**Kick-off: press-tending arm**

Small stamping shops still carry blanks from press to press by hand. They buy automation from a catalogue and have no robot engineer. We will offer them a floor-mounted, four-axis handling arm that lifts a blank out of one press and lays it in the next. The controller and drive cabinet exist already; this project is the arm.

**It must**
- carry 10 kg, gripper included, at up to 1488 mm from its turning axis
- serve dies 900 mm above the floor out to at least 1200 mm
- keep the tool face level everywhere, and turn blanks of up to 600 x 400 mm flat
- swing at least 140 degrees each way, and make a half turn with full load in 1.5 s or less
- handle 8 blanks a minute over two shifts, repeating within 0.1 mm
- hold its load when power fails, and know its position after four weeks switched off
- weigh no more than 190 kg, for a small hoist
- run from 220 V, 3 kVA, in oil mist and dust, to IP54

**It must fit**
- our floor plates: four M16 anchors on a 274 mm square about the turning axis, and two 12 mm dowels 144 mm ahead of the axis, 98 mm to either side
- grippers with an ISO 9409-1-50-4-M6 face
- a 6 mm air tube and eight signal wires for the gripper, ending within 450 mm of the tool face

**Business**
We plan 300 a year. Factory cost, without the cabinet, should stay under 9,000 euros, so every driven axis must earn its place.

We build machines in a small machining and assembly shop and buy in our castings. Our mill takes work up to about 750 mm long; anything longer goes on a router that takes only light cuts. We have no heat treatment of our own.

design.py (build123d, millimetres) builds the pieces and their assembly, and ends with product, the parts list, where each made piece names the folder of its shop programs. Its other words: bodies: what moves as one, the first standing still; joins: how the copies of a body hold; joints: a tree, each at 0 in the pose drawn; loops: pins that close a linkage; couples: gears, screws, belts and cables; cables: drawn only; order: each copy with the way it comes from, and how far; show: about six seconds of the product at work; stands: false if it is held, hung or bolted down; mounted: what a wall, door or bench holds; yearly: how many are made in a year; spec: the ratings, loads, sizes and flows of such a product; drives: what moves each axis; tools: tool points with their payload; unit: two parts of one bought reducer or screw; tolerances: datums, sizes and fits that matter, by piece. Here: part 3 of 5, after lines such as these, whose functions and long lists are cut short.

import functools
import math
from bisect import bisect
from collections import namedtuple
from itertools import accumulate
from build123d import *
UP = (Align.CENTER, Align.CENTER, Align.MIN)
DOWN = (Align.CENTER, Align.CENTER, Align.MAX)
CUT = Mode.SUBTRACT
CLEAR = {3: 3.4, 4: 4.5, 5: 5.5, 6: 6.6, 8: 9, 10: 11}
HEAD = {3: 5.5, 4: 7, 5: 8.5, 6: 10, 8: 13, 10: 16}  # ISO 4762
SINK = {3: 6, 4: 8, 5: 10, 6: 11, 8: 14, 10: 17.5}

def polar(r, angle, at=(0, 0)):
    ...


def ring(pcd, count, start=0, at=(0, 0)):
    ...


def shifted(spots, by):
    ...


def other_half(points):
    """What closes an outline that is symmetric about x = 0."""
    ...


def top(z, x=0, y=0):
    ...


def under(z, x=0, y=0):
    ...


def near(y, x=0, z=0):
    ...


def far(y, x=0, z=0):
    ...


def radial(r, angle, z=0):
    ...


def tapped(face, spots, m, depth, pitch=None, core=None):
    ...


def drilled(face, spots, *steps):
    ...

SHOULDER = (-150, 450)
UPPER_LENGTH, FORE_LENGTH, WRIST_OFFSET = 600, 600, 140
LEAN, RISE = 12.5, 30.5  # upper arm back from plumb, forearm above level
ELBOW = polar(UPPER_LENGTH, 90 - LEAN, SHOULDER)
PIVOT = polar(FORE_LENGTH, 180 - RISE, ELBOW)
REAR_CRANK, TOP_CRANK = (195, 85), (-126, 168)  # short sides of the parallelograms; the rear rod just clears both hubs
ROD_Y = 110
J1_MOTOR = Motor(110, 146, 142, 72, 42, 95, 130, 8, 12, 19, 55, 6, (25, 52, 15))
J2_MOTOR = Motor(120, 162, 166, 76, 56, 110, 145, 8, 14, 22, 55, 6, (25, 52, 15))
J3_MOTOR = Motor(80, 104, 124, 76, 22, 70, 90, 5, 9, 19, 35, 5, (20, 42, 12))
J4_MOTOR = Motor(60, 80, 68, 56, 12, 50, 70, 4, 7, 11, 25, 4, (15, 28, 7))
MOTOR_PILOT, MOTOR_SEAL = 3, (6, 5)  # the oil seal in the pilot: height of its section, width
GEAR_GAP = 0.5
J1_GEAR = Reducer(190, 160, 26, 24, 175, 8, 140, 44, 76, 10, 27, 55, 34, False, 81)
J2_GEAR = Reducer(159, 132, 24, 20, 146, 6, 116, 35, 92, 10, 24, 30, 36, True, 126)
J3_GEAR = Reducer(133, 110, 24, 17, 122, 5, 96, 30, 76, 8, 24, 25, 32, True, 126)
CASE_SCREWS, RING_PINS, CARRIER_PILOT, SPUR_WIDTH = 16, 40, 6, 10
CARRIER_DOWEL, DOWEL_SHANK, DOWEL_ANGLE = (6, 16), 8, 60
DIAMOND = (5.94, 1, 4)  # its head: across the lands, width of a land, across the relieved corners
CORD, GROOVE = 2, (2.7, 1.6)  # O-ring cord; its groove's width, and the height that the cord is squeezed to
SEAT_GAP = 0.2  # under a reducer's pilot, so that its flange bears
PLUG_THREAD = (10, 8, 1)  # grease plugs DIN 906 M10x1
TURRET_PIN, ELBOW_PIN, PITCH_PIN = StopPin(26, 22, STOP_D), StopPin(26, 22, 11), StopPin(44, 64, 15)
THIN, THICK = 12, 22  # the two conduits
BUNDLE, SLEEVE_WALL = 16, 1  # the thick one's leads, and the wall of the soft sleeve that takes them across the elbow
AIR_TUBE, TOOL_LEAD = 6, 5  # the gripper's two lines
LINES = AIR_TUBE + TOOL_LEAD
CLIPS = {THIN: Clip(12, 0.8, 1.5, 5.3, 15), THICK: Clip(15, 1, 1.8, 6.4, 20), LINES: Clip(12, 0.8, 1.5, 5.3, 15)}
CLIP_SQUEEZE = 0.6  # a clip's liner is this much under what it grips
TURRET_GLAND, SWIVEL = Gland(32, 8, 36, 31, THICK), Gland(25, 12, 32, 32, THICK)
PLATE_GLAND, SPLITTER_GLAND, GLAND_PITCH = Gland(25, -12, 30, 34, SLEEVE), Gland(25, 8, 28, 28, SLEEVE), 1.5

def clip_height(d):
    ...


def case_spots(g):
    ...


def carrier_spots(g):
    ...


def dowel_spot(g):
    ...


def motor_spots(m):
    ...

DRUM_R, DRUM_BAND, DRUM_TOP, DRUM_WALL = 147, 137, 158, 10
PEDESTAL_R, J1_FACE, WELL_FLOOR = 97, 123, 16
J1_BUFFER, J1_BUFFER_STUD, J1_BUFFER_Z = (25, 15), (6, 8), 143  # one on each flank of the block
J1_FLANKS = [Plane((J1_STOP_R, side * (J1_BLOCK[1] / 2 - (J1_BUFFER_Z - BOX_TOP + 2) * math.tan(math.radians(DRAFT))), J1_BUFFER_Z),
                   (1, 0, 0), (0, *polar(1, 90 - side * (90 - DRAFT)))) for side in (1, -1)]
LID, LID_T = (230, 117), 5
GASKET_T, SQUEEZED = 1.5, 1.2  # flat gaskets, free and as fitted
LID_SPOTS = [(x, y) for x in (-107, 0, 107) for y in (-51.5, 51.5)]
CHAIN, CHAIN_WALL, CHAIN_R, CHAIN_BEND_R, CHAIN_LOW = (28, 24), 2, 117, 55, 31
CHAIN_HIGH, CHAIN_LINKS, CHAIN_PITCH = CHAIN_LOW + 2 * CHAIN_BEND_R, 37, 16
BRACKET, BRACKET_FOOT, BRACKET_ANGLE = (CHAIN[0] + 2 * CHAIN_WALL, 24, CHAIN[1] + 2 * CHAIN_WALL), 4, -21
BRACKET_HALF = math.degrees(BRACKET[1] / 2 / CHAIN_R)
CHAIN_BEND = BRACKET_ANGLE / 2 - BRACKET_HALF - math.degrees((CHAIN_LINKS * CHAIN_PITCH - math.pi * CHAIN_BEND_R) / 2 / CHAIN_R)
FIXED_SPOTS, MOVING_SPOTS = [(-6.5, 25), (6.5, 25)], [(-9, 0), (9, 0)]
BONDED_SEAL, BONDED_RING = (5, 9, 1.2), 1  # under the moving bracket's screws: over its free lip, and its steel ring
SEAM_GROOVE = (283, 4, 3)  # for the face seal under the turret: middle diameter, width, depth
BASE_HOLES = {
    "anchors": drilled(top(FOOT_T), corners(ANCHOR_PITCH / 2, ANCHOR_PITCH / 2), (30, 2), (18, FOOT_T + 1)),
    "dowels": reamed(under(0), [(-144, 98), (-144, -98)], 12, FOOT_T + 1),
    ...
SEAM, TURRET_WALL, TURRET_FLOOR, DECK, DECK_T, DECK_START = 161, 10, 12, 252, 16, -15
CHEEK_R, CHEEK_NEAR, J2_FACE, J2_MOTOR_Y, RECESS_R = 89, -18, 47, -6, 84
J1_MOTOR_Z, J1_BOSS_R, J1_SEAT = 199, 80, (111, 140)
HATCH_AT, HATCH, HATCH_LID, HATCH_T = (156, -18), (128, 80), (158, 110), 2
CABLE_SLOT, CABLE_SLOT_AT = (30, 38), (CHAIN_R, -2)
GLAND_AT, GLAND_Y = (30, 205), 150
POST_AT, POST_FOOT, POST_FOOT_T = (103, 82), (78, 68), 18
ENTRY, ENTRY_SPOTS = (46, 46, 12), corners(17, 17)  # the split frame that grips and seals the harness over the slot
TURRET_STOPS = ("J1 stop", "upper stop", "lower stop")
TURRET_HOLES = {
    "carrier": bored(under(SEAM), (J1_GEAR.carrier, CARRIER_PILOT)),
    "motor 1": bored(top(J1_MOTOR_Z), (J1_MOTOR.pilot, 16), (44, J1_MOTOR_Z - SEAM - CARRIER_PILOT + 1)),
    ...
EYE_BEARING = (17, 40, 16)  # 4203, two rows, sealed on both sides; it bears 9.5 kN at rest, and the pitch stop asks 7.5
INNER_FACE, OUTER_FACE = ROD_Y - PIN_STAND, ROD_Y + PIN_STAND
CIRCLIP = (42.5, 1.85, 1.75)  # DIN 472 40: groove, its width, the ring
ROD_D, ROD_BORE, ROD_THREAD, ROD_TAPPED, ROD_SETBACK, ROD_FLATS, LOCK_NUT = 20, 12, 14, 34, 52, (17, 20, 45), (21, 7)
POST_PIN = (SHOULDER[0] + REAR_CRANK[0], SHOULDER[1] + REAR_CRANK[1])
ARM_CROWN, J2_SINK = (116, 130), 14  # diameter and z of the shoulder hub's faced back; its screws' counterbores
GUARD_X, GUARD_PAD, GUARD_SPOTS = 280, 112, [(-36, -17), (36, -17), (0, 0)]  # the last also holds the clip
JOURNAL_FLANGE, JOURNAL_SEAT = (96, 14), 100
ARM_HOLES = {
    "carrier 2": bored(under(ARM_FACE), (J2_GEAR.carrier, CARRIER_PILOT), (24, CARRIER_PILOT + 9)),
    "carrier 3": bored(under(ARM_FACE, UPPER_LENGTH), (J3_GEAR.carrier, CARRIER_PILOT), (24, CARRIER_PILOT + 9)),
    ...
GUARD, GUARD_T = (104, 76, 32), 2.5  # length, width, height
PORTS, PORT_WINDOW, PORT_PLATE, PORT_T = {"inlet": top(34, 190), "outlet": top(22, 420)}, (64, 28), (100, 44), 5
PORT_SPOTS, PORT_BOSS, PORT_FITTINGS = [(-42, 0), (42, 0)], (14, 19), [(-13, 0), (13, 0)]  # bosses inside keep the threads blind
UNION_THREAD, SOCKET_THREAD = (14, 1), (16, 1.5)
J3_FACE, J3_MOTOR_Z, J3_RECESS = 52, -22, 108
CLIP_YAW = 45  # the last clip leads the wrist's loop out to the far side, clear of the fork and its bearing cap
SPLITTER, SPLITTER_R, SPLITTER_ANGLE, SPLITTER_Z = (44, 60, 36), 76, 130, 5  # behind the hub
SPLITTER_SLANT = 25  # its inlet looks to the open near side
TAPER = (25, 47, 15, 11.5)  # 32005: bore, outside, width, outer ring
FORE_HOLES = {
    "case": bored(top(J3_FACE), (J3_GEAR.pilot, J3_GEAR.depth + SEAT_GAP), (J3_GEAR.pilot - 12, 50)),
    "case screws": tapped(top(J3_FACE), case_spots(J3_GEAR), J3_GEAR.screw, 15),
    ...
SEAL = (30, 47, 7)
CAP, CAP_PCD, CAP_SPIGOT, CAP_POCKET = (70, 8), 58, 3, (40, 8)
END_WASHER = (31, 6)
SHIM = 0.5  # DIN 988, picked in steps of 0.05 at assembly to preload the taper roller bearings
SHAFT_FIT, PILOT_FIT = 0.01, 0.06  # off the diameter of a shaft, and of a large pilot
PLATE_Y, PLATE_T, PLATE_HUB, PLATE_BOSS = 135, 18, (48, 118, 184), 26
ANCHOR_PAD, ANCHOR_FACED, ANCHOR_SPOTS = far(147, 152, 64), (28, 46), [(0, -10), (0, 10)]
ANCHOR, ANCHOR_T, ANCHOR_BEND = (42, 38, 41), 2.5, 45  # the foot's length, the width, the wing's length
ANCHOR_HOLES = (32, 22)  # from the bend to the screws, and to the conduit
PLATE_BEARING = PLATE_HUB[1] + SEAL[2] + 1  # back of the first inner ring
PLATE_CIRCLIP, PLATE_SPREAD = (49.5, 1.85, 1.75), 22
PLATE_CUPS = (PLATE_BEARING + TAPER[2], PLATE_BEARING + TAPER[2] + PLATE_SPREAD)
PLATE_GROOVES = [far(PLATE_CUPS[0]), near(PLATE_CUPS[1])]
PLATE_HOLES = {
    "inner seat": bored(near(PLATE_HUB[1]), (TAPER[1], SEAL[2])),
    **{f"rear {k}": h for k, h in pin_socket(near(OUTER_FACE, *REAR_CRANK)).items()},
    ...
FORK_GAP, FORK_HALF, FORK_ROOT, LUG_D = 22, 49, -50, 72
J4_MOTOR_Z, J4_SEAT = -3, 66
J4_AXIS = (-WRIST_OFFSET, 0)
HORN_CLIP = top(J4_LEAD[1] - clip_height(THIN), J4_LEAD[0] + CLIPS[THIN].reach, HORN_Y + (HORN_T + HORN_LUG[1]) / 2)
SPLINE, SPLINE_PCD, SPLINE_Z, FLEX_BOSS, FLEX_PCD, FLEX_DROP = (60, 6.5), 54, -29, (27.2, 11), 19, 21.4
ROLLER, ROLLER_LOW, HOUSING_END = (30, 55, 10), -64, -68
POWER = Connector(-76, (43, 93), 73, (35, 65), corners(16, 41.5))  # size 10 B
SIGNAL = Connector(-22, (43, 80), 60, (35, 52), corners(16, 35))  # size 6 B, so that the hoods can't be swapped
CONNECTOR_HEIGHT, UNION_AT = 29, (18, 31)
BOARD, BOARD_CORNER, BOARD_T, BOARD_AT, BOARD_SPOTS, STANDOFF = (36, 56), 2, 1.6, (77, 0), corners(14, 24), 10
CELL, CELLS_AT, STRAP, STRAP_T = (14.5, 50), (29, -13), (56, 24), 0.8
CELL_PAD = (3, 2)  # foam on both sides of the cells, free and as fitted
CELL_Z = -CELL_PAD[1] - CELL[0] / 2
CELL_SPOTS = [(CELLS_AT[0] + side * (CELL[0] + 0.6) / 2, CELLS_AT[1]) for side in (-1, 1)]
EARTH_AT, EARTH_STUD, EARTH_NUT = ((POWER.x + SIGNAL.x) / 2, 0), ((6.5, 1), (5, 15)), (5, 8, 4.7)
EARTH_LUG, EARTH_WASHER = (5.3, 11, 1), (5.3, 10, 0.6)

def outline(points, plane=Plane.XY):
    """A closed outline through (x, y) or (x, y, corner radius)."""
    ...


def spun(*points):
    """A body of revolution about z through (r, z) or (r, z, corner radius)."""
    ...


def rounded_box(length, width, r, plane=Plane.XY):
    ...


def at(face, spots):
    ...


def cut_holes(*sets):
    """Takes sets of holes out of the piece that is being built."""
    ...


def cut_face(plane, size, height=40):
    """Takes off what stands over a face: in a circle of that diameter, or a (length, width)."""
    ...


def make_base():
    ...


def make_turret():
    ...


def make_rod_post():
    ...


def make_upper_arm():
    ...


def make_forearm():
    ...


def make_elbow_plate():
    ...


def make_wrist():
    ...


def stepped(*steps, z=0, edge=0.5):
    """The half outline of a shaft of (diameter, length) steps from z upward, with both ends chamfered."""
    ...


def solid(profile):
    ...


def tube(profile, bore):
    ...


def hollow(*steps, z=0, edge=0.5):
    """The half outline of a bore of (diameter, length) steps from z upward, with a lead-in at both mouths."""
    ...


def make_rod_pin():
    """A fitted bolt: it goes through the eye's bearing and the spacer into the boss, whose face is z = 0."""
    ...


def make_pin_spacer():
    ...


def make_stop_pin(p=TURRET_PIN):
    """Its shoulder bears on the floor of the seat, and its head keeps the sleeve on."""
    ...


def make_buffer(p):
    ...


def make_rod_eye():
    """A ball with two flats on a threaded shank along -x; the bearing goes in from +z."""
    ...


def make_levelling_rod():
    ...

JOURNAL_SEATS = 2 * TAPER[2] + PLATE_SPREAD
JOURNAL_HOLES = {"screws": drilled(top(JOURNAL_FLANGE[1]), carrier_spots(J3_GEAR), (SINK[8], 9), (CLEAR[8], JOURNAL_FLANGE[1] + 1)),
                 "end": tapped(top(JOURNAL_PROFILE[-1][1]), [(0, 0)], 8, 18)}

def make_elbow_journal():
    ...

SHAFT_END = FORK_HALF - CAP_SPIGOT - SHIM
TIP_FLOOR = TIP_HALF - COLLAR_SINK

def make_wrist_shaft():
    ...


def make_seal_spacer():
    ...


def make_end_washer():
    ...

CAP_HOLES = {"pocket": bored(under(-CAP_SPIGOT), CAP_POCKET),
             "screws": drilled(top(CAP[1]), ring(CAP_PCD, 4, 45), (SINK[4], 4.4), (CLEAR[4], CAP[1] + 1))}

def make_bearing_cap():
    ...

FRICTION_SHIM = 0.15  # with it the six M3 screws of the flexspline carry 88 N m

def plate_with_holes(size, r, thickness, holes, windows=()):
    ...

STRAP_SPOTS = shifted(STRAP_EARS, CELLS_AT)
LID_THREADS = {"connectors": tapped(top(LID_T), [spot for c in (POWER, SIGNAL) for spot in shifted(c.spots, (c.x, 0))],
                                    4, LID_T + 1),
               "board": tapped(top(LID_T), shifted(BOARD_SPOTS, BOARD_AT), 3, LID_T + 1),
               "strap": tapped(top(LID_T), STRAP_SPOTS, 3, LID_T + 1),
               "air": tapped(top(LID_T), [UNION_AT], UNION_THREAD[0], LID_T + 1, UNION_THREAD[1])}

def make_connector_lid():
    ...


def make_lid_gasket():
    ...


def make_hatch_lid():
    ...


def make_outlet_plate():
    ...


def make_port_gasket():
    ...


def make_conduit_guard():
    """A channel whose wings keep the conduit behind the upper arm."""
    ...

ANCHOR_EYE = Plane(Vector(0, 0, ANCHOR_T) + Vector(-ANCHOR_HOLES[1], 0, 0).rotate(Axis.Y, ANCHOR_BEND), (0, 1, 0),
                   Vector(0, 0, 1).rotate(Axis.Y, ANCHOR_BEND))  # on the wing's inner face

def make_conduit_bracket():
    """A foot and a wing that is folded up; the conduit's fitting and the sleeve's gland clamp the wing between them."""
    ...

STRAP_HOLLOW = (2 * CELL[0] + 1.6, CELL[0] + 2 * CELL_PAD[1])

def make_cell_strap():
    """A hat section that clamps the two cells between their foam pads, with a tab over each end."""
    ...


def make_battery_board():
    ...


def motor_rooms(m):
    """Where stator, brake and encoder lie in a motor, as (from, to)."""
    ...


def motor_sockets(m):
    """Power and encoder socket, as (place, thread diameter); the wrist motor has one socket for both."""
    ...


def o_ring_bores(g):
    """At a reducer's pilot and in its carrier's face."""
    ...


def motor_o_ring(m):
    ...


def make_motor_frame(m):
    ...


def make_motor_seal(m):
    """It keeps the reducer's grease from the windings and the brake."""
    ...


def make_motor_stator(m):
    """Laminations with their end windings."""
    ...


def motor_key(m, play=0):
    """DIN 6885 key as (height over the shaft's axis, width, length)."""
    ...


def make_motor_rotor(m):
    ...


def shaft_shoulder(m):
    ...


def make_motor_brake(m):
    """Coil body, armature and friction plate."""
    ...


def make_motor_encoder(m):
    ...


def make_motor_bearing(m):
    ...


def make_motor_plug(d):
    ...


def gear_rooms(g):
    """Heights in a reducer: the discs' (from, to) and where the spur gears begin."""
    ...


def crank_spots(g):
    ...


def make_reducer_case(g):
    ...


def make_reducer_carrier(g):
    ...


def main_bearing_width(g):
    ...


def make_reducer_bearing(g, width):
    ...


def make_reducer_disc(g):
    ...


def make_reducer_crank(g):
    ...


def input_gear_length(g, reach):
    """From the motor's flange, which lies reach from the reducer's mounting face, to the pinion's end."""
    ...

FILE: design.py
def make_input_gear(g, m, reach):
    """Keyed on the motor's shaft, in the motor's coordinates."""
    gap = GEAR_GAP if m is J3_MOTOR else 0
    start, floor = shaft_shoulder(m) + gap, m.shaft_length + GEAR_GAP - gap
    end, (high, width, _) = input_gear_length(g, reach), motor_key(m, 0.04)
    with BuildPart() as gear:
        add(tube(stepped((g.bore - 3, m.shaft_length + 4 - start), (0.17 * g.carrier, end - m.shaft_length - 4), z=start),
                 hollow((m.shaft, floor - start), (CLEAR[m.end_screw], end - floor), z=start, edge=0.3)))
        with Locations((high / 2, 0, start)):
            Box(high, width, m.shaft_length - start, align=UP, mode=CUT)
    return gear.part


# Strain wave set, size 17: its fine teeth are drawn smooth
WAVE_PD, WAVE_HUB = 43.2, (18.8, 11.1)
GENERATOR_WASHER = (4.3, 16, 3)  # it bridges the generator's bore and clamps its hub to the shaft's shoulder


def make_circular_spline():
    with BuildPart() as spline:
        add(tube(stepped((SPLINE[0] - SHAFT_FIT, SPLINE[1])), [(0.501 * WAVE_PD, 0), (0.501 * WAVE_PD, SPLINE[1])]))
        with Locations(*ring(SPLINE_PCD, 12)):
            Hole(CLEAR[3] / 2)
    return spline.part


FLEX_FLOOR = 3.5


def make_flexspline():
    r, t, low, hub = 0.4965 * WAVE_PD, 0.5, -FLEX_DROP, FLEX_BOSS[0] / 2
    with BuildPart() as cup:
        add(spun((FLEX_BOSS[1] / 2, low), (hub, low), (hub, low + 1), (r - 2, low + 1), (r - t / 2, low + 3),
                 (r - t / 2, -t), (r, 0), (r, SPLINE[1]), (r - 1.5 * t, SPLINE[1]),
                 (r - 1.5 * t, low + 3.2), (r - 2.2, low + 1.5), (hub, low + 1.5), (hub, low + FLEX_FLOOR),
                 (FLEX_BOSS[1] / 2, low + FLEX_FLOOR)))
        with Locations(*ring(FLEX_PCD, 6)):
            Hole(CLEAR[3] / 2)
    return cup.part


def make_friction_shim():
    with BuildPart() as shim:
        add(make_washer(FLEX_BOSS[1] + 0.2, FLEX_BOSS[0], FRICTION_SHIM))
        with Locations(*ring(FLEX_PCD, 6)):
            Hole(CLEAR[3] / 2)
    return shim.part


def make_wave_generator():
    """Its hub is bored and keyed to order for the motor's shaft."""
    race, (high, width, _) = 0.41 * WAVE_PD, motor_key(J4_MOTOR, 0.04)
    with BuildPart() as plug:
        add(spun((J4_MOTOR.shaft / 2, 0), (0.475 * WAVE_PD, 0), (0.475 * WAVE_PD, SPLINE[1] - 0.3), (race + 1.2, SPLINE[1] - 0.3),
                 (race + 1.2, 4.5), (race - 1.2, 4.5), (race - 1.2, SPLINE[1] - 0.3),
                 (WAVE_HUB[0] / 2, SPLINE[1] - 0.3), (WAVE_HUB[0] / 2, WAVE_HUB[1]), (J4_MOTOR.shaft / 2, WAVE_HUB[1])))
        with Locations((high / 2, 0, 0)):
            Box(high, width, WAVE_HUB[1], align=UP, mode=CUT)
    return plug.part

# ---- Standard parts

def make_taper_cup():
    """32005: the outer ring's back lies on z = 0, the inner ring's on z = 15."""
    return spun((TAPER[1] / 2 - 0.5, 0), (TAPER[1] / 2, 0.5), (TAPER[1] / 2, TAPER[3]), (22.05, TAPER[3]), (18.75, 0))


def make_taper_cone():
    """The inner ring with its rollers and cage, drawn as one ring."""
    return spun((TAPER[0] / 2, 0), (15, 0), (15, 1), (19, 1), (22, TAPER[3]), (21.5, 13), (18, 13), (18, TAPER[2]),
                (TAPER[0] / 2 + 0.5, TAPER[2]), (TAPER[0] / 2, TAPER[2] - 0.5))


def ball_rows(play=0):
    """The eye bearing's two rows of balls, each drawn as one ring."""
    bore, od, width = EYE_BEARING
    return [Pos(0, 0, k * width) * Solid.make_torus((bore + od) / 4, 2.75 + play) for k in (0.28, 0.72)]


def make_eye_bearing_outer():
    with BuildPart() as outer:
        add(tube(stepped(EYE_BEARING[1:], edge=0.3), [(12.25, 0), (12.25, EYE_BEARING[2])]))
        add(ball_rows(0.02), mode=CUT)
    return outer.part


def make_eye_bearing_inner():
    with BuildPart() as inner:
        add([make_washer(EYE_BEARING[0], 24.4, EYE_BEARING[2]), *ball_rows()])
    return inner.part


def make_roller_outer():
    p, h, c = 21.3, 2.7, ROLLER[2] / 2
    return tube(stepped(ROLLER[1:]), [(p, 0), (p, c - h), (p + h, c), (p, c + h), (p, ROLLER[2])])


def make_roller_inner():
    p, h, c = 21.05, 2.7, ROLLER[2] / 2
    return tube([(p - 0.25, 0), (p - 0.25, c - h), (p, c - h), (p + h, c), (p, c + h), (p - 0.25, c + h), (p - 0.25, ROLLER[2])],
                hollow((ROLLER[0], ROLLER[2])))


def make_lip_seal(d, od, width):
    """Drawn as it stands free: the lip lies inside its shaft, and the jacket is 0.3 over its bore."""
    r, h = d / 2, (od + 0.3 - d) / 2
    shape = [(0.93, 0), (1, 0.1), (1, 0.9), (0.93, 1), (0.74, 1), (0.72, 0.28), (0.36, 0.28), (0.36, 0.9),
             (0.2, 0.95), (-0.5 / h, 0.72), (0.17, 0.28), (0.18, 0)]
    return spun(*[(r + a * h, b * width) for a, b in shape])


def make_face_seal():
    """Its foot is bonded into the groove of the base's rim; the lip leans outward against the turret."""
    (d, width, depth), reach = SEAM_GROOVE, SEAM - DRUM_TOP + 0.8
    inner, outer = (d - width) / 2 + 0.2, (d + width) / 2 - 0.2
    return spun((inner, -depth), (outer, -depth), (outer, 0), (inner + 1.8, 0.4),
                (outer, reach - 0.8), (outer - 0.8, reach), (inner, 0.6))


def make_o_ring(bore, cord=CORD):
    with BuildPart() as seal:
        Torus((bore + cord) / 2, cord / 2)
    return seal.part


def make_circlip(groove, thickness):
    with BuildPart() as clip:
        with BuildSketch():
            Circle(groove / 2)
            with Locations((0.8, 0)):
                Circle(groove / 2 - groove / 13.5, mode=CUT)
            with Locations((groove / 2, 0)):
                Rectangle(12, 8, mode=CUT)
        extrude(amount=thickness)
    return clip.part


def hexagon(across, z, height, mode=Mode.ADD):
    extrude(outline(ring(across / math.cos(math.radians(30)), 6), top(z)), height, mode=mode)


@functools.cache
def make_cap_screw(m, length):
    with BuildPart() as screw:
        add(solid(stepped((m, length), (HEAD[m], m), z=-length, edge=m / 10)))
        hexagon(0.78 * m, 0.45 * m, m, CUT)
    return screw.part


def make_button_screw(m, length):
    with BuildPart() as screw:
        add(spun((0, -length), (0.4 * m, -length), (m / 2, m / 10 - length), (m / 2, 0), (0.95 * m, 0), (0.95 * m, 0.08 * m),
                 (0.75 * m, 0.36 * m), (0.38 * m, 0.55 * m), (0, 0.55 * m)))
        hexagon(0.6 * m, 0.2 * m, m, CUT)
    return screw.part


def make_countersunk_screw(m, length):
    with BuildPart() as screw:
        add(spun((0, -length), (0.4 * m, -length), (m / 2, m / 10 - length), (m / 2, -0.62 * m), (1.12 * m, 0), (0, 0)))
        hexagon(0.62 * m, -0.44 * m, m, CUT)
    return screw.part


def make_nut(m, across, height):
    with BuildPart() as nut:
        hexagon(across, 0, height)
        add(solid(stepped((across * 1.16, height), edge=across * 0.08)), mode=Mode.INTERSECT)
        Hole(m / 2)
    return nut.part


def make_washer(bore, od, thickness):
    return tube([(od / 2, 0), (od / 2, thickness)], [(bore / 2, 0), (bore / 2, thickness)])


def make_dowel(d, length):
    return solid(stepped((d, length), edge=0.8))


def make_diamond_pin():
    """Its shank, 0.02 over its hole, is pressed in; the head below it is relieved along x."""
    (d, length), (head, land, across) = CARRIER_DOWEL, DIAMOND
    with BuildPart() as pin:
        add(solid(stepped((head, length / 2), (DOWEL_SHANK + 0.02, length / 2))))
        with BuildSketch():
            Circle(d)
            half = [(land / 2, -d / 2), (across / 2, 0), (land / 2, d / 2)]
            add(outline(half + other_half(half)), mode=CUT)
        extrude(amount=length / 2, mode=CUT)
    return pin.part


def make_grease_plug():
    with BuildPart() as plug:
        add(solid(stepped(PLUG_THREAD[:2], z=-PLUG_THREAD[1], edge=0.6)))
        hexagon(5, -4, 4, CUT)
    return plug.part


def make_j1_buffer():
    return solid(stepped(J1_BUFFER_STUD, J1_BUFFER, z=-J1_BUFFER_STUD[1], edge=0.8))


def make_earth_stud():
    return solid(stepped(*EARTH_STUD, edge=0.2))


def make_standoff():
    with BuildPart() as standoff:
        hexagon(5.5, 0, STANDOFF)
        Cylinder(1.5, LID_T, align=DOWN)
        with Locations((0, 0, STANDOFF)):
            Cylinder(1.5, 6, align=DOWN, mode=CUT)
    return standoff.part


def make_gland(g):
    """It stands on z = 0. What it grips goes half way in, and the leads run on through the thread."""
    with BuildPart() as gland:
        add(solid(stepped((g.spanner - 4, g.height), edge=1)))
        hexagon(g.spanner, 0, 7)
        hexagon(g.spanner, g.height - 19, 13)
        if g.length > 0:
            add(solid(stepped((g.thread, g.length + 1), z=-g.length, edge=1)))
        else:
            Cylinder(g.thread / 2, -g.length, align=UP, mode=CUT)
        Hole(BUNDLE / 2 + 0.2)
        cut_face(top(g.height / 2), g.grip + 0.4)
    return gland.part


UNION = (20, 13)  # how far it reaches behind and before its panel's face
AIR_ELBOW = (14, 16, 20)  # its swivelling body, and the height and reach of its mouth


def make_air_union():
    with BuildPart() as union:
        add(solid(stepped((12, 8), (UNION_THREAD[0], UNION[0] - 8), (12, UNION[1]), z=-UNION[0])))
        hexagon(17, 0, 5)
        Hole(AIR_TUBE / 2)
    return union.part


def make_air_elbow():
    """A bulkhead union whose outer end is turned to +x; the air passes the corner, not the tube."""
    body, high, reach = AIR_ELBOW
    with BuildPart() as elbow:
        add(solid(stepped((12, 8), (UNION_THREAD[0], UNION[0] - 8), (body, high + body / 2), z=-UNION[0])))
        hexagon(17, 0, 5)
        with Locations(Pos(0, 0, high) * Rot(0, 90, 0)):
            Cylinder(6, reach, align=UP)
            Cylinder(AIR_TUBE / 2 - 1, reach, align=UP, mode=CUT)
        cut_face(Plane((reach / 2, 0, high), z_dir=(1, 0, 0)), AIR_TUBE)
        cut_holes(drilled(under(-UNION[0]), [(0, 0)], (AIR_TUBE, UNION[0]), (AIR_TUBE - 1.5, UNION[0] + high + 2.5)))
    return elbow.part


SOCKET_TAIL, SOCKET_FLANGE = 15, (20, 4)


def make_tool_socket():
    """M12 panel socket; its contacts are not drawn."""
    with BuildPart() as socket:
        add(solid(stepped((SOCKET_THREAD[0], SOCKET_TAIL), SOCKET_FLANGE, z=-SOCKET_TAIL)))
        add(Pos(0, 0, -5) * make_washer(8.4, 12, 9), mode=CUT)
    return socket.part


def make_tool_inlet():
    """M12 panel plug, the other end of the tool socket's lead; its contacts are not drawn."""
    with BuildPart() as inlet:
        add(solid(stepped((SOCKET_THREAD[0], SOCKET_TAIL), SOCKET_FLANGE, (12, 8), z=-SOCKET_TAIL)))
        cut_face(top(SOCKET_FLANGE[1]), 8.4)
    return inlet.part


BRACKET_THREADS = tapped(top(SEAM - CHAIN_HIGH), MOVING_SPOTS, 5, SEAM - CHAIN_HIGH - CHAIN[1] / 2)


def make_chain_bracket(moving):
    """An end link of the cable chain, which runs along y; the moving one has its foot on top, the fixed one toward -x."""
    width, length, _ = BRACKET
    with BuildPart() as bracket:
        extrude(rounded_box(*BRACKET[::2], CHAIN_WALL, Plane.XZ), length / 2, both=True)
        if moving:
            Box(width, length, SEAM - CHAIN_HIGH, align=UP)
            cut_holes(BRACKET_THREADS)
        else:
            foot = radial(-width / 2, 0)
            extrude(rounded_box(length, 22, 1, radial(-width / 2, 0, FIXED_SPOTS[0][1] - 3)), BRACKET_FOOT)
            cut_holes(drilled(foot.offset(BRACKET_FOOT), FIXED_SPOTS, (CLEAR[5], BRACKET_FOOT + 1)))
        Box(CHAIN[0], length, CHAIN[1], mode=CUT)
    return bracket.part


FIXED_END, MOVING_END = Pos(CHAIN_R, 0, CHAIN_LOW), Rot(0, 0, BRACKET_ANGLE) * Pos(CHAIN_R, 0, CHAIN_HIGH)
CHAIN_PARTED = (100, 0.2)  # height and width of the gap between the chain's two drawn parts


def along_chain(s):
    """The place s along the chain from the fixed bracket: x points outward, -y onward, and z into the bend."""
    lower, bend = math.radians(-CHAIN_BEND - BRACKET_HALF) * CHAIN_R, math.pi * CHAIN_BEND_R
    turn = min(max(s - lower, 0), bend) / CHAIN_BEND_R
    way = min(s, lower) + CHAIN_BEND_R * math.sin(turn) - max(s - lower - bend, 0)
    return (Rot(0, 0, -BRACKET_HALF - math.degrees(way / CHAIN_R))
            * Pos(CHAIN_R, 0, CHAIN_LOW + CHAIN_BEND_R * (1 - math.cos(turn))) * Rot(-math.degrees(turn), 0, 0))


@functools.cache
def chain_links():
    """Each link is a frame between two side plates, which lap over those of its neighbours."""
    with BuildPart() as one:
        extrude(rounded_box(*BRACKET[::2], CHAIN_WALL, Plane.XZ), 0.3 * CHAIN_PITCH, both=True)
        Box(BRACKET[0], 1.3 * CHAIN_PITCH, CHAIN[1] / 2)
        Box(CHAIN[0], 2 * CHAIN_PITCH, CHAIN[1], mode=CUT)
    with BuildPart() as chain:
        add([along_chain((k + 0.5) * CHAIN_PITCH) * one.part for k in range(CHAIN_LINKS)])
        with Locations(FIXED_END, MOVING_END):
            Box(2 * BRACKET[0], BRACKET[1], 2 * BRACKET[2], mode=CUT)
    return chain.part


def make_chain_run(moving):
    """The chain is one row of links. It is drawn as a fixed and a moving part, parted in its bend."""
    with BuildPart() as part:
        add(chain_links())
        cut_face(under(sum(CHAIN_PARTED)) if moving else top(CHAIN_PARTED[0]), 2 * DRUM_R, DRUM_TOP)
    return part.part


def make_conduit_clip(d):
    """The band with its rubber liner; the screw stands on the origin, the cable runs along y."""
    width, t, _, hole, reach = CLIPS[d]
    with BuildPart() as clip:
        with BuildSketch(Plane.XZ):
            with Locations((-reach, clip_height(d))):
                Circle(clip_height(d))
            with Locations((-reach, 0)):
                Rectangle(reach + width / 2, 2 * t, align=Align.MIN)
            with Locations((-reach, clip_height(d))):
                Circle((d - CLIP_SQUEEZE) / 2, mode=CUT)
        extrude(amount=width / 2, both=True)
        Cylinder(hole / 2, 2 * t, align=UP, mode=CUT)
    return clip.part


def make_connector(c):
    """Bulkhead housing with its insert and the lever that locks the hood."""
    with BuildPart() as connector:
        extrude(rounded_box(*c.flange, 4), 4)
        extrude(rounded_box(c.flange[0] - 2, c.body, 5), CONNECTOR_HEIGHT)
        extrude(rounded_box(30, c.body + 2.4, 2, top(CONNECTOR_HEIGHT - 11, -10)), 9)
        extrude(rounded_box(c.cut[0] - 3, c.cut[1] - 6, 2), -18 - SQUEEZED)
        with Locations(*c.spots):
            Cylinder(CLEAR[4] / 2, 4, align=UP, mode=CUT)
    return connector.part


def make_connector_gasket(c):
    return plate_with_holes(c.flange, 4, GASKET_T, [(CLEAR[4], c.spots)], [(c.cut, 3, [(0, 0)])])


HOOD = 44


def make_hood(c):
    """The plug of the cabinet's cable, with its gland."""
    with BuildPart() as hood:
        extrude(rounded_box(c.flange[0], c.body, 6), HOOD, taper=2)
        add(Pos(0, 8, HOOD) * solid(stepped((22, 26), edge=3)))
        with Locations((0, 8, HOOD)):
            add(extrude(outline(ring(30, 6)), 8, mode=Mode.PRIVATE))
    return hood.part


# diameter and place of each lead in the cable entry: J1 power and encoder, J2 power and encoder, and the arm's bundle
ENTRY_LEADS = [(10, (-8, -3)), (7, (-5, -13)), (10, (8, -3)), (8, (5, -13)), (BUNDLE, (0, 9))]


def make_cable_entry():
    """The frame with its slit grommets, drawn as one."""
    return plate_with_holes(ENTRY[:2], 4, ENTRY[2], [(CLEAR[4], ENTRY_SPOTS), *[(d, [spot]) for d, spot in ENTRY_LEADS]])


def make_entry_gasket():
    return plate_with_holes(ENTRY[:2], 4, GASKET_T, [(CLEAR[4], ENTRY_SPOTS)], [(CABLE_SLOT, 12, [(0, 0)])])


SPLITTER_NOSE = SPLITTER[1] / 4 * math.tan(math.radians(SPLITTER_SLANT))
SPLITTER_INLET = tapped(Plane((SPLITTER[0] / 2, -SPLITTER[1] / 4, SPLITTER[2] / 2), (0, 0, 1), (*polar(1, -SPLITTER_SLANT), 0)),
                        [(0, 0)], SPLITTER_GLAND.thread, SPLITTER_GLAND.length + 1, GLAND_PITCH, core=SPLITTER_GLAND.length + 1.5)


def make_splitter():
    """The moulded branch where the leads part for the elbow motor, the wrist motor and the gripper; drawn solid."""
    x, y = SPLITTER[0] / 2, SPLITTER[1] / 2
    with BuildPart() as block:
        extrude(outline([(-x, y, 5), (-x, -y, 5), (x - SPLITTER_NOSE, -y, 3), (x + SPLITTER_NOSE, 0, 3),
                         (x - SPLITTER_NOSE, y, 3)]), SPLITTER[2])
        fillet(block.faces().sort_by(Axis.Z)[-1].edges(), 2)
        cut_holes(SPLITTER_INLET,
                  drilled(top(SPLITTER[2]), FORE_HOLES["splitter"].spots, (SINK[4], SPLITTER[2] - 4), (CLEAR[4], SPLITTER[2] + 1)))
    return block.part


def make_cell_pad():
    return plate_with_holes((2 * CELL[0] - 1, CELL[1]), 1, CELL_PAD[0], [])


def make_cell():
    return Solid.make_cylinder(CELL[0] / 2, CELL[1])


# ---- Where things stand

def link_frame(spot, angle):
    """x along the link, z along the joint's axis."""
    x, z = polar(1, angle)
    return Plane((spot[0], 0, spot[1]), (x, 0, z), (0, 1, 0)).location


def world(spot, y=0):
    return [spot[0], y, spot[1]]


def add_up(a, b):
    return a[0] + b[0], a[1] + b[1]


FLIP = Rot(180, 0, 0)
UPPER, FORE = link_frame(SHOULDER, 90 - LEAN), link_frame(ELBOW, 180 - RISE)
PLATE, WRIST = Pos(*world(ELBOW)), Pos(*world(PIVOT))
PLATE_AXIS, PIVOT_AXIS, J4 = PLATE * far(0).location, WRIST * far(0).location, WRIST * Pos(*J4_AXIS)
LID_PLACE = BASE_HOLES["lid"].face.location * Pos(0, 0, SQUEEZED)
LID_OUT, BOARD_PLACE = LID_PLACE * Pos(0, 0, LID_T), LID_PLACE * Pos(*BOARD_AT, -STANDOFF) * FLIP
GUARD_PLACE = UPPER * Pos(GUARD_X, 0, GUARD_PAD)
CASE_1, CASE_2, CASE_3 = Pos(0, 0, J1_FACE), far(J2_FACE, *SHOULDER).location, FORE * Pos(0, 0, J3_FACE)
CARRIER_1, CARRIER_2, CARRIER_3 = CASE_1, UPPER * Pos(0, 0, J2_FACE), UPPER * Pos(UPPER_LENGTH, 0, J3_FACE)
CARRIERS = [(J1_GEAR, CARRIER_1), (J2_GEAR, CARRIER_2), (J3_GEAR, CARRIER_3)]
MOTOR_1, MOTOR_2 = under(J1_MOTOR_Z).location, far(J2_MOTOR_Y, *SHOULDER).location
MOTOR_3, MOTOR_4 = FORE * Pos(0, 0, J3_MOTOR_Z) * Rot(0, 0, 90), J4 * under(J4_MOTOR_Z).location
REACH_1, REACH_2, REACH_3 = J1_MOTOR_Z - J1_FACE, J2_FACE - J2_MOTOR_Y, J3_FACE - J3_MOTOR_Z
# the four rod pins: on the post, the plate's rear, the plate's front and the horn
PIN_SPOTS = [POST_PIN, add_up(ELBOW, REAR_CRANK), add_up(ELBOW, TOP_CRANK), add_up(PIVOT, TOP_CRANK)]
PINS = [far(INNER_FACE, *PIN_SPOTS[0]).location, near(OUTER_FACE, *PIN_SPOTS[1]).location,
        near(OUTER_FACE, *PIN_SPOTS[2]).location, far(INNER_FACE, *PIN_SPOTS[3]).location]
EYES = [link_frame(spot, angle) * Pos(0, 0, ROD_Y) * turn for spot, angle, turn in zip(
    PIN_SPOTS, (270 - LEAN, 90 - LEAN, -RISE, 180 - RISE), (Rot(0, 0, 0), FLIP, FLIP, Rot(0, 0, 0)))]
SHANKS = [eye * Rot(0, -90, 0) for eye in EYES]
TAPERS = [PLATE_AXIS * Pos(0, 0, PLATE_CUPS[0]) * FLIP, PLATE_AXIS * Pos(0, 0, PLATE_CUPS[1]),
          PIVOT_AXIS * Pos(0, 0, -SHAFT_END), PIVOT_AXIS * Pos(0, 0, SHAFT_END) * FLIP]
CAPS = [PLATE_AXIS * Pos(0, 0, PLATE_HUB[2]), PIVOT_AXIS * Pos(0, 0, -FORK_HALF) * FLIP, PIVOT_AXIS * Pos(0, 0, FORK_HALF)]
SEALS = [PLATE_AXIS * Pos(0, 0, PLATE_HUB[1]), PIVOT_AXIS * Pos(0, 0, -FORK_GAP) * FLIP, PIVOT_AXIS * Pos(0, 0, FORK_GAP)]
END_WASHERS = [PLATE_AXIS * Pos(0, 0, PLATE_BEARING + JOURNAL_SEATS), PIVOT_AXIS * Pos(0, 0, SHAFT_END)]
STOPS = [TURRET_HOLES[name].face.location for name in TURRET_STOPS]
ELBOW_STOP_PLACE, PITCH_STOP_PLACE = UPPER * ARM_HOLES["J3 stop"].face.location, PLATE * PLATE_HOLES["pitch stop"].face.location
CLIP_PLACES = [FORE * FORE_HOLES[f"clip {k}"].face.location * Rot(0, 0, turn) for k, turn in enumerate((90, -90, -90 - CLIP_YAW))]
LINE_CLIP, THIN_CLIPS = CLIP_PLACES[0], [*CLIP_PLACES[1:], WRIST * HORN_CLIP.location]
THICK_CLIP = GUARD_PLACE * Pos(*GUARD_SPOTS[2], GUARD_T) * Rot(0, 0, -90)
ANCHOR_PLACE = PLATE * ANCHOR_PAD.location * Pos(-ANCHOR_HOLES[0], 0, ANCHOR_T) * FLIP
SWIVEL_PLACE, PLATE_GLAND_PLACE = ANCHOR_PLACE * ANCHOR_EYE.offset(-ANCHOR_T).location * FLIP, ANCHOR_PLACE * ANCHOR_EYE.location
ENTRY_PLACE = Pos(*CABLE_SLOT_AT, SEAM + TURRET_FLOOR + SQUEEZED)
PORT_PLACES, INLET_TURN = [FORE * face.offset(SQUEEZED).location for face in PORTS.values()], Rot(0, 0, 125)
(AIR_INLET, TOOL_INLET), (AIR_OUTLET, SOCKET_PLACE) = ([place * Pos(*spot, PORT_T) for spot in PORT_FITTINGS]
                                                       for place in PORT_PLACES)
UNIONS, TOOL_PLUG = [LID_OUT * Pos(*UNION_AT), AIR_OUTLET], TOOL_INLET * Pos(0, 0, SOCKET_FLANGE[1]) * INLET_TURN
SPLITTER_PLACE = FORE * FORE_HOLES["splitter"].face.location
SPLITTER_GLAND_PLACE = SPLITTER_PLACE * SPLITTER_INLET.face.location
# each plug's outlet is turned toward its cable
PLUG_TURNS = {J1_MOTOR: (-90, -90), J2_MOTOR: (-90, -90), J3_MOTOR: (-90, 0), J4_MOTOR: (90,)}
PLUGS = {m: [place * socket * Rot(0, 0, turn) for (socket, _), turn in zip(motor_sockets(m), PLUG_TURNS[m])]
         for m, place in zip(PLUG_TURNS, (MOTOR_1, MOTOR_2, MOTOR_3, MOTOR_4))}


def on(holes, frame=Location(), lift=0):
    """The places of the screws in a set of holes, lifted off its face."""
    return [frame * place * Pos(0, 0, lift) for place in at(holes.face, holes.spots)]


# each lug lies on a toothed washer on bare metal; the lid's is held between two nuts on a welded stud
STUD_PLACE = LID_PLACE * Pos(*EARTH_AT) * FLIP
EARTH_SEATS, EARTH_STACK = [STUD_PLACE * Pos(0, 0, 3 + EARTH_NUT[2]), *on(BASE_HOLES["earth"])], EARTH_WASHER[2] + EARTH_LUG[2]
GREASE_PLUGS = [*on(BASE_HOLES["drain"], lift=-2), *on(TURRET_HOLES["fill 1"]), *on(TURRET_HOLES["vent 2"], lift=-2),
                *on(ARM_HOLES["fill 2"], UPPER), *on(FORE_HOLES["grease 0"], FORE, -2), *on(FORE_HOLES["grease 1"], FORE, -2)]


def over(frame, spots, z):
    return [frame * Pos(x, y, z) for x, y in spots]


def motor_screws(m, place):
    return [place * Pos(x, y, -m.plate) * FLIP for x, y in motor_spots(m)]


def motor_bearings(m, place):
    return [place * Pos(0, 0, z) for z in (-3 - m.bearing[2], motor_rooms(m)[0][0] - m.bearing[2])]


def carrier_dowel(g, place):
    return place * Pos(*dowel_spot(g), g.out - CARRIER_DOWEL[1] / 2) * Rot(0, 0, DOWEL_ANGLE)


def discs(g, place):
    z0, z1 = gear_rooms(g)[0]
    return [place * Pos(0, 0, z0 + 0.1), place * Pos(0, 0, (z0 + z1) / 2 + 0.6)]


def seal_place(g, place):
    return place * Pos(0, 0, g.out - CARRIER_PILOT - 2) * FLIP


if __name__ == "__main__":
    screw, half_cord = make_cap_screw, GROOVE[1] / 2
    rod_pin, rod_eye, rod = make_rod_pin(), make_rod_eye(), make_levelling_rod()
    cap, end_washer, seal = make_bearing_cap(), make_end_washer(), make_lip_seal(*SEAL)
    cup, cone, stop_pin = make_taper_cup(), make_taper_cone(), make_stop_pin()
    eye_outer, eye_inner, circlip = make_eye_bearing_outer(), make_eye_bearing_inner(), make_circlip(*CIRCLIP[::2])
    grease_plug, buffer, lock_nut = make_grease_plug(), make_buffer(TURRET_PIN), make_nut(ROD_THREAD, *LOCK_NUT)
    plug = {d: make_motor_plug(d) for d in (8, 12, 15, 16, 23)}
    bearing = {m: make_motor_bearing(m) for m in PLUGS}
    disc, crank = ({g: make(g) for g in (J1_GEAR, J2_GEAR, J3_GEAR)} for make in (make_reducer_disc, make_reducer_crank))
    lid_screw, end_screw = make_button_screw(5, 12), make_countersunk_screw(8, 20)
    standoff, cell, cell_pad, union = make_standoff(), make_cell(), make_cell_pad(), make_air_union()
    pin_spacer, dowel, motor_seal = make_pin_spacer(), make_dowel(8, 24), Pos(0, 0, MOTOR_PILOT - MOTOR_SEAL[1])
    thin_clip, port_plate, port_gasket = make_conduit_clip(THIN), make_outlet_plate(), make_port_gasket()
    assembly = Compound(children=[
        Location() * make_base(),  # Base-1
        LID_PLACE * Pos(0, 0, -SQUEEZED) * make_lid_gasket(),  # Lid gasket-1
        LID_PLACE * make_connector_lid(),  # Connector lid-1
        *[place * lid_screw for place in over(LID_OUT, LID_SPOTS, 0)],  # Lid screw
        LID_OUT * Pos(POWER.x, 0) * make_connector_gasket(POWER),  # Connector gasket-1
        LID_OUT * Pos(POWER.x, 0, SQUEEZED) * make_connector(POWER),  # Connector-1
        LID_OUT * Pos(POWER.x, 0, SQUEEZED + CONNECTOR_HEIGHT) * make_hood(POWER),  # Connector hood-1
        LID_OUT * Pos(SIGNAL.x, 0) * make_connector_gasket(SIGNAL),  # Signal gasket-1
        LID_OUT * Pos(SIGNAL.x, 0, SQUEEZED) * make_connector(SIGNAL),  # Signal connector-1
        LID_OUT * Pos(SIGNAL.x, 0, SQUEEZED + CONNECTOR_HEIGHT) * make_hood(SIGNAL),  # Signal hood-1
        *[place * screw(4, 10) for place in on(LID_THREADS["connectors"], LID_PLACE, SQUEEZED + 4)],  # Connector screw
        *[place * union for place in UNIONS],  # Air union
        STUD_PLACE * make_earth_stud(),  # Earth stud-1
        *[EARTH_SEATS[0] * Pos(0, 0, z) * make_nut(*EARTH_NUT) for z in (-EARTH_NUT[2], EARTH_STACK)],  # Earth nut
        EARTH_SEATS[1] * Pos(0, 0, EARTH_STACK) * screw(5, 8),  # Earth screw-1
        *[place * make_washer(*EARTH_WASHER) for place in EARTH_SEATS],  # Earth washer
        *[place * Pos(0, 0, EARTH_WASHER[2]) * make_washer(*EARTH_LUG) for place in EARTH_SEATS],  # Earth lug
        FIXED_END * make_chain_bracket(moving=False),  # Fixed chain bracket-1
        *[place * screw(5, 12) for place in on(BASE_HOLES["chain"], lift=BRACKET_FOOT)],  # Fixed bracket screw
        Location() * make_chain_run(moving=False),  # Lower chain run-1
        Location() * make_chain_run(moving=True),  # Upper chain run-1
        MOVING_END * make_chain_bracket(moving=True),  # Moving chain bracket-1
        *[place * make_washer(*BONDED_SEAL) for place in on(BRACKET_THREADS, MOVING_END, TURRET_FLOOR)],  # Bracket seal
        *[place * screw(5, 20) for place in on(BRACKET_THREADS, MOVING_END, TURRET_FLOOR + BONDED_RING)],  # Moving bracket screw
        *[face.location * make_j1_buffer() for face in J1_FLANKS],  # J1 buffer
        *[place * FLIP * standoff for place in over(LID_PLACE, shifted(BOARD_SPOTS, BOARD_AT), 0)],  # Standoff
        BOARD_PLACE * make_battery_board(),  # Battery board-1
        *[place * FLIP * screw(3, 6) for place in over(LID_PLACE, shifted(BOARD_SPOTS, BOARD_AT), -STANDOFF - BOARD_T)],  # Board screw
        *[LID_PLACE * Pos(x, y + CELL[1] / 2, CELL_Z) * Rot(90, 0, 0) * cell for x, y in CELL_SPOTS],  # Cell
        LID_PLACE * Pos(*CELLS_AT) * FLIP * cell_pad,  # Cell pad-1
        LID_PLACE * Pos(*CELLS_AT, -STRAP_HOLLOW[1]) * cell_pad,  # Cell pad-2
        LID_PLACE * Pos(*CELLS_AT) * FLIP * make_cell_strap(),  # Cell strap-1
        *[place * FLIP * screw(3, 5) for place in over(LID_PLACE, STRAP_SPOTS, -STRAP_T)],  # Strap screw
        Pos(0, 0, DRUM_TOP) * make_face_seal(),  # Seam seal-1
        Location() * make_turret(),  # Turret-1
        Pos(*HATCH_AT, DECK) * make_hatch_lid(),  # Hatch lid-1
        *[place * make_button_screw(5, 10) for place in on(TURRET_HOLES["hatch"], lift=HATCH_T)],  # Hatch screw
        ENTRY_PLACE * Pos(0, 0, -SQUEEZED) * make_entry_gasket(),  # Entry gasket-1
        ENTRY_PLACE * make_cable_entry(),  # Cable entry-1
        *[place * screw(4, 25) for place in over(ENTRY_PLACE, ENTRY_SPOTS, ENTRY[2])],  # Entry screw
        far(GLAND_Y, *GLAND_AT).location * make_gland(TURRET_GLAND),  # Conduit gland-1
        Location() * make_rod_post(),  # Rod post-1

        *[place * screw(8, 30) for place in on(TURRET_HOLES["post"], lift=POST_FOOT_T)],  # Post screw
        *[place * dowel for place in on(TURRET_HOLES["post dowels"], lift=-10)],  # Post dowel
        UPPER * make_upper_arm(),  # Upper arm-1
        GUARD_PLACE * make_conduit_guard(),  # Conduit guard-1
        *[place * screw(6, 12) for place in over(GUARD_PLACE, GUARD_SPOTS[:2], GUARD_T)],  # Guard screw
        FORE * make_forearm(),  # Forearm-1
        SPLITTER_PLACE * make_splitter(),  # Conduit splitter-1
        *[place * screw(4, 12) for place in on(FORE_HOLES["splitter"], FORE, 4)],  # Splitter screw
        SPLITTER_GLAND_PLACE * make_gland(SPLITTER_GLAND),  # Splitter gland-1
        *[place * Pos(0, 0, -SQUEEZED) * port_gasket for place in PORT_PLACES],  # Port gasket
        *[place * port_plate for place in PORT_PLACES],  # Outlet plate
        *[spot * screw(5, 16) for place in PORT_PLACES for spot in over(place, PORT_SPOTS, PORT_T)],  # Outlet screw
        AIR_INLET * INLET_TURN * make_air_elbow(),  # Air elbow-1
        TOOL_INLET * make_tool_inlet(),  # Tool inlet-1
        TOOL_PLUG * plug[12],  # Tool plug-1
        SOCKET_PLACE * make_tool_socket(),  # Tool socket-1
        *[place * thin_clip for place in THIN_CLIPS],  # Thin clip
        LINE_CLIP * make_conduit_clip(LINES),  # Line clip-1
        *[place * Pos(0, 0, 2 * CLIPS[THIN].band) * screw(5, 10) for place in (*THIN_CLIPS, LINE_CLIP)],  # Thin clip screw
        THICK_CLIP * make_conduit_clip(THICK),  # Thick clip-1
        THICK_CLIP * Pos(0, 0, 2 * CLIPS[THICK].band) * screw(6, 12),  # Thick clip screw-1
        ANCHOR_PLACE * make_conduit_bracket(),  # Conduit bracket-1
        *[place * screw(5, 10) for place in on(PLATE_HOLES["bracket"], PLATE, ANCHOR_T)],  # Conduit bracket screw
        SWIVEL_PLACE * make_gland(SWIVEL),  # Conduit swivel-1
        PLATE_GLAND_PLACE * make_gland(PLATE_GLAND),  # Sleeve gland-1
        *[place * buffer for place in (*STOPS[1:], ELBOW_STOP_PLACE)],  # Stop buffer
        *[place * stop_pin for place in STOPS],  # Stop pin
        ELBOW_STOP_PLACE * make_stop_pin(ELBOW_PIN),  # Elbow stop pin-1
        PITCH_STOP_PLACE * make_buffer(PITCH_PIN),  # Pitch stop buffer-1
        PITCH_STOP_PLACE * make_stop_pin(PITCH_PIN),  # Pitch stop pin-1
        *[place * grease_plug for place in GREASE_PLUGS],  # Grease plug
        *[carrier_dowel(g, place) * make_diamond_pin() for g, place in CARRIERS],  # Carrier dowel
        CASE_1 * make_reducer_case(J1_GEAR),  # J1 reducer case-1
        CASE_1 * Pos(0, 0, -J1_GEAR.depth) * make_reducer_bearing(J1_GEAR, 12),  # J1 inner main bearing-1
        CASE_1 * Pos(0, 0, gear_rooms(J1_GEAR)[0][1]) * make_reducer_bearing(J1_GEAR, main_bearing_width(J1_GEAR)),  # J1 outer main bearing-1
        seal_place(J1_GEAR, CASE_1) * make_lip_seal(J1_GEAR.carrier, J1_GEAR.carrier + 8, 6),  # J1 reducer seal-1
        CARRIER_1 * make_reducer_carrier(J1_GEAR),  # J1 reducer carrier-1
        *[place * disc[J1_GEAR] for place in discs(J1_GEAR, CARRIER_1)],  # J1 cycloid disc
        *[place * crank[J1_GEAR] for place in over(CARRIER_1, crank_spots(J1_GEAR), 0)],  # J1 crankshaft
        MOTOR_1 * make_input_gear(J1_GEAR, J1_MOTOR, REACH_1),  # J1 input gear-1
        MOTOR_1 * Pos(0, 0, input_gear_length(J1_GEAR, REACH_1)) * screw(6, 60),  # J1 gear screw-1
        *[place * screw(8, 40) for place in over(CASE_1, case_spots(J1_GEAR), J1_GEAR.flange)],  # J1 case screw
        *[place * screw(10, 35) for place in over(Location(), carrier_spots(J1_GEAR), J1_MOTOR_Z - 16)],  # J1 carrier screw
        CASE_1 * Pos(0, 0, half_cord - J1_GEAR.depth - SEAT_GAP) * make_o_ring(o_ring_bores(J1_GEAR)[0]),  # J1 case O-ring-1
        CARRIER_1 * Pos(0, 0, J1_GEAR.out - half_cord) * make_o_ring(o_ring_bores(J1_GEAR)[1]),  # J1 carrier O-ring-1
        CASE_2 * make_reducer_case(J2_GEAR),  # J2 reducer case-1
        CASE_2 * Pos(0, 0, -J2_GEAR.depth) * make_reducer_bearing(J2_GEAR, 12),  # J2 inner main bearing-1
        CASE_2 * Pos(0, 0, gear_rooms(J2_GEAR)[0][1]) * make_reducer_bearing(J2_GEAR, main_bearing_width(J2_GEAR)),  # J2 outer main bearing-1
        seal_place(J2_GEAR, CASE_2) * make_lip_seal(J2_GEAR.carrier, J2_GEAR.carrier + 8, 6),  # J2 reducer seal-1
        CARRIER_2 * make_reducer_carrier(J2_GEAR),  # J2 reducer carrier-1
        *[place * disc[J2_GEAR] for place in discs(J2_GEAR, CARRIER_2)],  # J2 cycloid disc
        *[place * crank[J2_GEAR] for place in over(CARRIER_2, crank_spots(J2_GEAR), 0)],  # J2 crankshaft
        MOTOR_2 * make_input_gear(J2_GEAR, J2_MOTOR, REACH_2),  # J2 input gear-1
        MOTOR_2 * Pos(0, 0, input_gear_length(J2_GEAR, REACH_2)) * screw(6, 45),  # J2 gear screw-1
        *[place * screw(6, 30) for place in over(CASE_2, case_spots(J2_GEAR), J2_GEAR.flange)],  # J2 case screw
        *[place * screw(10, 50) for place in on(ARM_HOLES["screws 2"], UPPER, -J2_SINK)],  # J2 carrier screw
        CASE_2 * Pos(0, 0, half_cord - J2_GEAR.depth - SEAT_GAP) * make_o_ring(o_ring_bores(J2_GEAR)[0]),  # J2 case O-ring-1
        CARRIER_2 * Pos(0, 0, J2_GEAR.out - half_cord) * make_o_ring(o_ring_bores(J2_GEAR)[1]),  # J2 carrier O-ring-1
        CASE_3 * make_reducer_case(J3_GEAR),  # J3 reducer case-1
        CASE_3 * Pos(0, 0, -J3_GEAR.depth) * make_reducer_bearing(J3_GEAR, 12),  # J3 inner main bearing-1
        CASE_3 * Pos(0, 0, gear_rooms(J3_GEAR)[0][1]) * make_reducer_bearing(J3_GEAR, main_bearing_width(J3_GEAR)),  # J3 outer main bearing-1
        seal_place(J3_GEAR, CASE_3) * make_lip_seal(J3_GEAR.carrier, J3_GEAR.carrier + 8, 6),  # J3 reducer seal-1
        CARRIER_3 * make_reducer_carrier(J3_GEAR),  # J3 reducer carrier-1
        *[place * disc[J3_GEAR] for place in discs(J3_GEAR, CARRIER_3)],  # J3 cycloid disc
        *[place * crank[J3_GEAR] for place in over(CARRIER_3, crank_spots(J3_GEAR), 0)],  # J3 crankshaft
        MOTOR_3 * make_input_gear(J3_GEAR, J3_MOTOR, REACH_3),  # J3 input gear-1
        MOTOR_3 * Pos(0, 0, input_gear_length(J3_GEAR, REACH_3)) * screw(5, 80),  # J3 gear screw-1
        *[place * screw(5, 30) for place in over(CASE_3, case_spots(J3_GEAR), J3_GEAR.flange)],  # J3 case screw
        *[place * screw(8, 35) for place in on(JOURNAL_HOLES["screws"], UPPER * Pos(UPPER_LENGTH, 0, JOURNAL_SEAT), -9)],  # J3 carrier screw
        CASE_3 * Pos(0, 0, half_cord - J3_GEAR.depth - SEAT_GAP) * make_o_ring(o_ring_bores(J3_GEAR)[0]),  # J3 case O-ring-1
        CARRIER_3 * Pos(0, 0, J3_GEAR.out - half_cord) * make_o_ring(o_ring_bores(J3_GEAR)[1]),  # J3 carrier O-ring-1
        MOTOR_1 * make_motor_frame(J1_MOTOR),  # J1 motor-1
        MOTOR_1 * make_motor_stator(J1_MOTOR),  # J1 stator-1
        MOTOR_1 * make_motor_rotor(J1_MOTOR),  # J1 rotor-1
        MOTOR_1 * make_motor_brake(J1_MOTOR),  # J1 brake-1
        MOTOR_1 * make_motor_encoder(J1_MOTOR),  # J1 encoder-1
        MOTOR_1 * Pos(0, 0, -half_cord) * make_o_ring(motor_o_ring(J1_MOTOR)),  # J1 motor O-ring-1
        MOTOR_1 * motor_seal * make_motor_seal(J1_MOTOR),  # J1 motor seal-1
        *[place * bearing[J1_MOTOR] for place in motor_bearings(J1_MOTOR, MOTOR_1)],  # J1 motor bearing
        *[place * screw(8, 25) for place in motor_screws(J1_MOTOR, MOTOR_1)],  # J1 motor screw
        PLUGS[J1_MOTOR][0] * plug[23],  # J1 power plug-1
        PLUGS[J1_MOTOR][1] * plug[12],  # J1 encoder plug-1
        MOTOR_2 * make_motor_frame(J2_MOTOR),  # J2 motor-1
        MOTOR_2 * make_motor_stator(J2_MOTOR),  # J2 stator-1
        MOTOR_2 * make_motor_rotor(J2_MOTOR),  # J2 rotor-1
        MOTOR_2 * make_motor_brake(J2_MOTOR),  # J2 brake-1
        MOTOR_2 * make_motor_encoder(J2_MOTOR),  # J2 encoder-1
        MOTOR_2 * Pos(0, 0, -half_cord) * make_o_ring(motor_o_ring(J2_MOTOR)),  # J2 motor O-ring-1
        MOTOR_2 * motor_seal * make_motor_seal(J2_MOTOR),  # J2 motor seal-1
        *[place * bearing[J2_MOTOR] for place in motor_bearings(J2_MOTOR, MOTOR_2)],  # J2 motor bearing
        *[place * screw(8, 25) for place in motor_screws(J2_MOTOR, MOTOR_2)],  # J2 motor screw
        PLUGS[J2_MOTOR][0] * plug[23],  # J2 power plug-1
        PLUGS[J2_MOTOR][1] * plug[12],  # J2 encoder plug-1
        MOTOR_3 * make_motor_frame(J3_MOTOR),  # J3 motor-1
        MOTOR_3 * make_motor_stator(J3_MOTOR),  # J3 stator-1
        MOTOR_3 * make_motor_rotor(J3_MOTOR),  # J3 rotor-1
        MOTOR_3 * make_motor_brake(J3_MOTOR),  # J3 brake-1
        MOTOR_3 * make_motor_encoder(J3_MOTOR),  # J3 encoder-1
        MOTOR_3 * Pos(0, 0, -half_cord) * make_o_ring(motor_o_ring(J3_MOTOR)),  # J3 motor O-ring-1
        MOTOR_3 * motor_seal * make_motor_seal(J3_MOTOR),  # J3 motor seal-1
        *[place * bearing[J3_MOTOR] for place in motor_bearings(J3_MOTOR, MOTOR_3)],  # J3 motor bearing
        *[place * screw(5, 20) for place in motor_screws(J3_MOTOR, MOTOR_3)],  # J3 motor screw
        PLUGS[J3_MOTOR][0] * plug[15],  # J3 power plug-1
        PLUGS[J3_MOTOR][1] * plug[8],  # J3 encoder plug-1
        MOTOR_4 * make_motor_frame(J4_MOTOR),  # J4 motor-1
        MOTOR_4 * make_motor_stator(J4_MOTOR),  # J4 stator-1
        MOTOR_4 * make_motor_rotor(J4_MOTOR),  # J4 rotor-1
        MOTOR_4 * make_motor_brake(J4_MOTOR),  # J4 brake-1
        MOTOR_4 * make_motor_encoder(J4_MOTOR),  # J4 encoder-1
        MOTOR_4 * Pos(0, 0, -half_cord) * make_o_ring(motor_o_ring(J4_MOTOR)),  # J4 motor O-ring-1
        MOTOR_4 * motor_seal * make_motor_seal(J4_MOTOR),  # J4 motor seal-1
        *[place * bearing[J4_MOTOR] for place in motor_bearings(J4_MOTOR, MOTOR_4)],  # J4 motor bearing
        *[place * screw(4, 16) for place in motor_screws(J4_MOTOR, MOTOR_4)],  # J4 motor screw
        PLUGS[J4_MOTOR][0] * plug[16],  # J4 power plug-1
        UPPER * Pos(UPPER_LENGTH, 0, JOURNAL_SEAT) * make_elbow_journal(),  # Elbow journal-1
        PLATE * make_elbow_plate(),  # Elbow plate-1
        *[PLATE * face.location * make_circlip(*PLATE_CIRCLIP[::2]) for face in PLATE_GROOVES],  # Bearing circlip
        WRIST * make_wrist(),  # Wrist-1
        PIVOT_AXIS * make_wrist_shaft(),  # Wrist shaft-1
        PIVOT_AXIS * Pos(0, 0, TIP_FLOOR) * make_seal_spacer(),  # Seal spacer-1
        *[place * cup for place in TAPERS],  # Taper cup
        *[place * cone for place in TAPERS],  # Taper cone
        *[place * seal for place in SEALS],  # Pivot seal
        END_WASHERS[0] * Pos(0, 0, -SHIM) * make_washer(10, 16, SHIM),  # Journal shim-1
        *[place * Pos(0, 0, -CAP_SPIGOT - SHIM) * make_washer(37, TAPER[1] - 0.1, SHIM) for place in CAPS[1:]],  # Cap shim
        *[place * end_washer for place in END_WASHERS],  # End washer
        *[place * Pos(0, 0, END_WASHER[1] - 0.04) * end_screw for place in END_WASHERS],  # End screw
        *[place * cap for place in CAPS],  # Bearing cap
        *[spot * screw(4, 12) for place in CAPS for spot in on(CAP_HOLES["screws"], place, -4.4)],  # Cap screw
        *[place * rod_pin for place in PINS],  # Rod pin
        *[place * pin_spacer for place in PINS],  # Pin spacer
        *[place * rod_eye for place in EYES[::2]],  # Right hand eye
        *[place * rod_eye for place in EYES[1::2]],  # Left hand eye
        *[place * Pos(0, 0, -EYE_BEARING[2] / 2) * eye_outer for place in EYES],  # Eye bearing outer
        *[place * Pos(0, 0, -EYE_BEARING[2] / 2) * eye_inner for place in EYES],  # Eye bearing inner
        *[place * Pos(0, 0, EYE_BEARING[2] / 2 + 0.05) * circlip for place in EYES],  # Circlip
        *[place * Pos(0, 0, ROD_SETBACK) * rod for place in SHANKS[::2]],  # Levelling rod
        *[place * Pos(0, 0, ROD_SETBACK - LOCK_NUT[1]) * lock_nut for place in SHANKS[::2]],  # Right hand nut
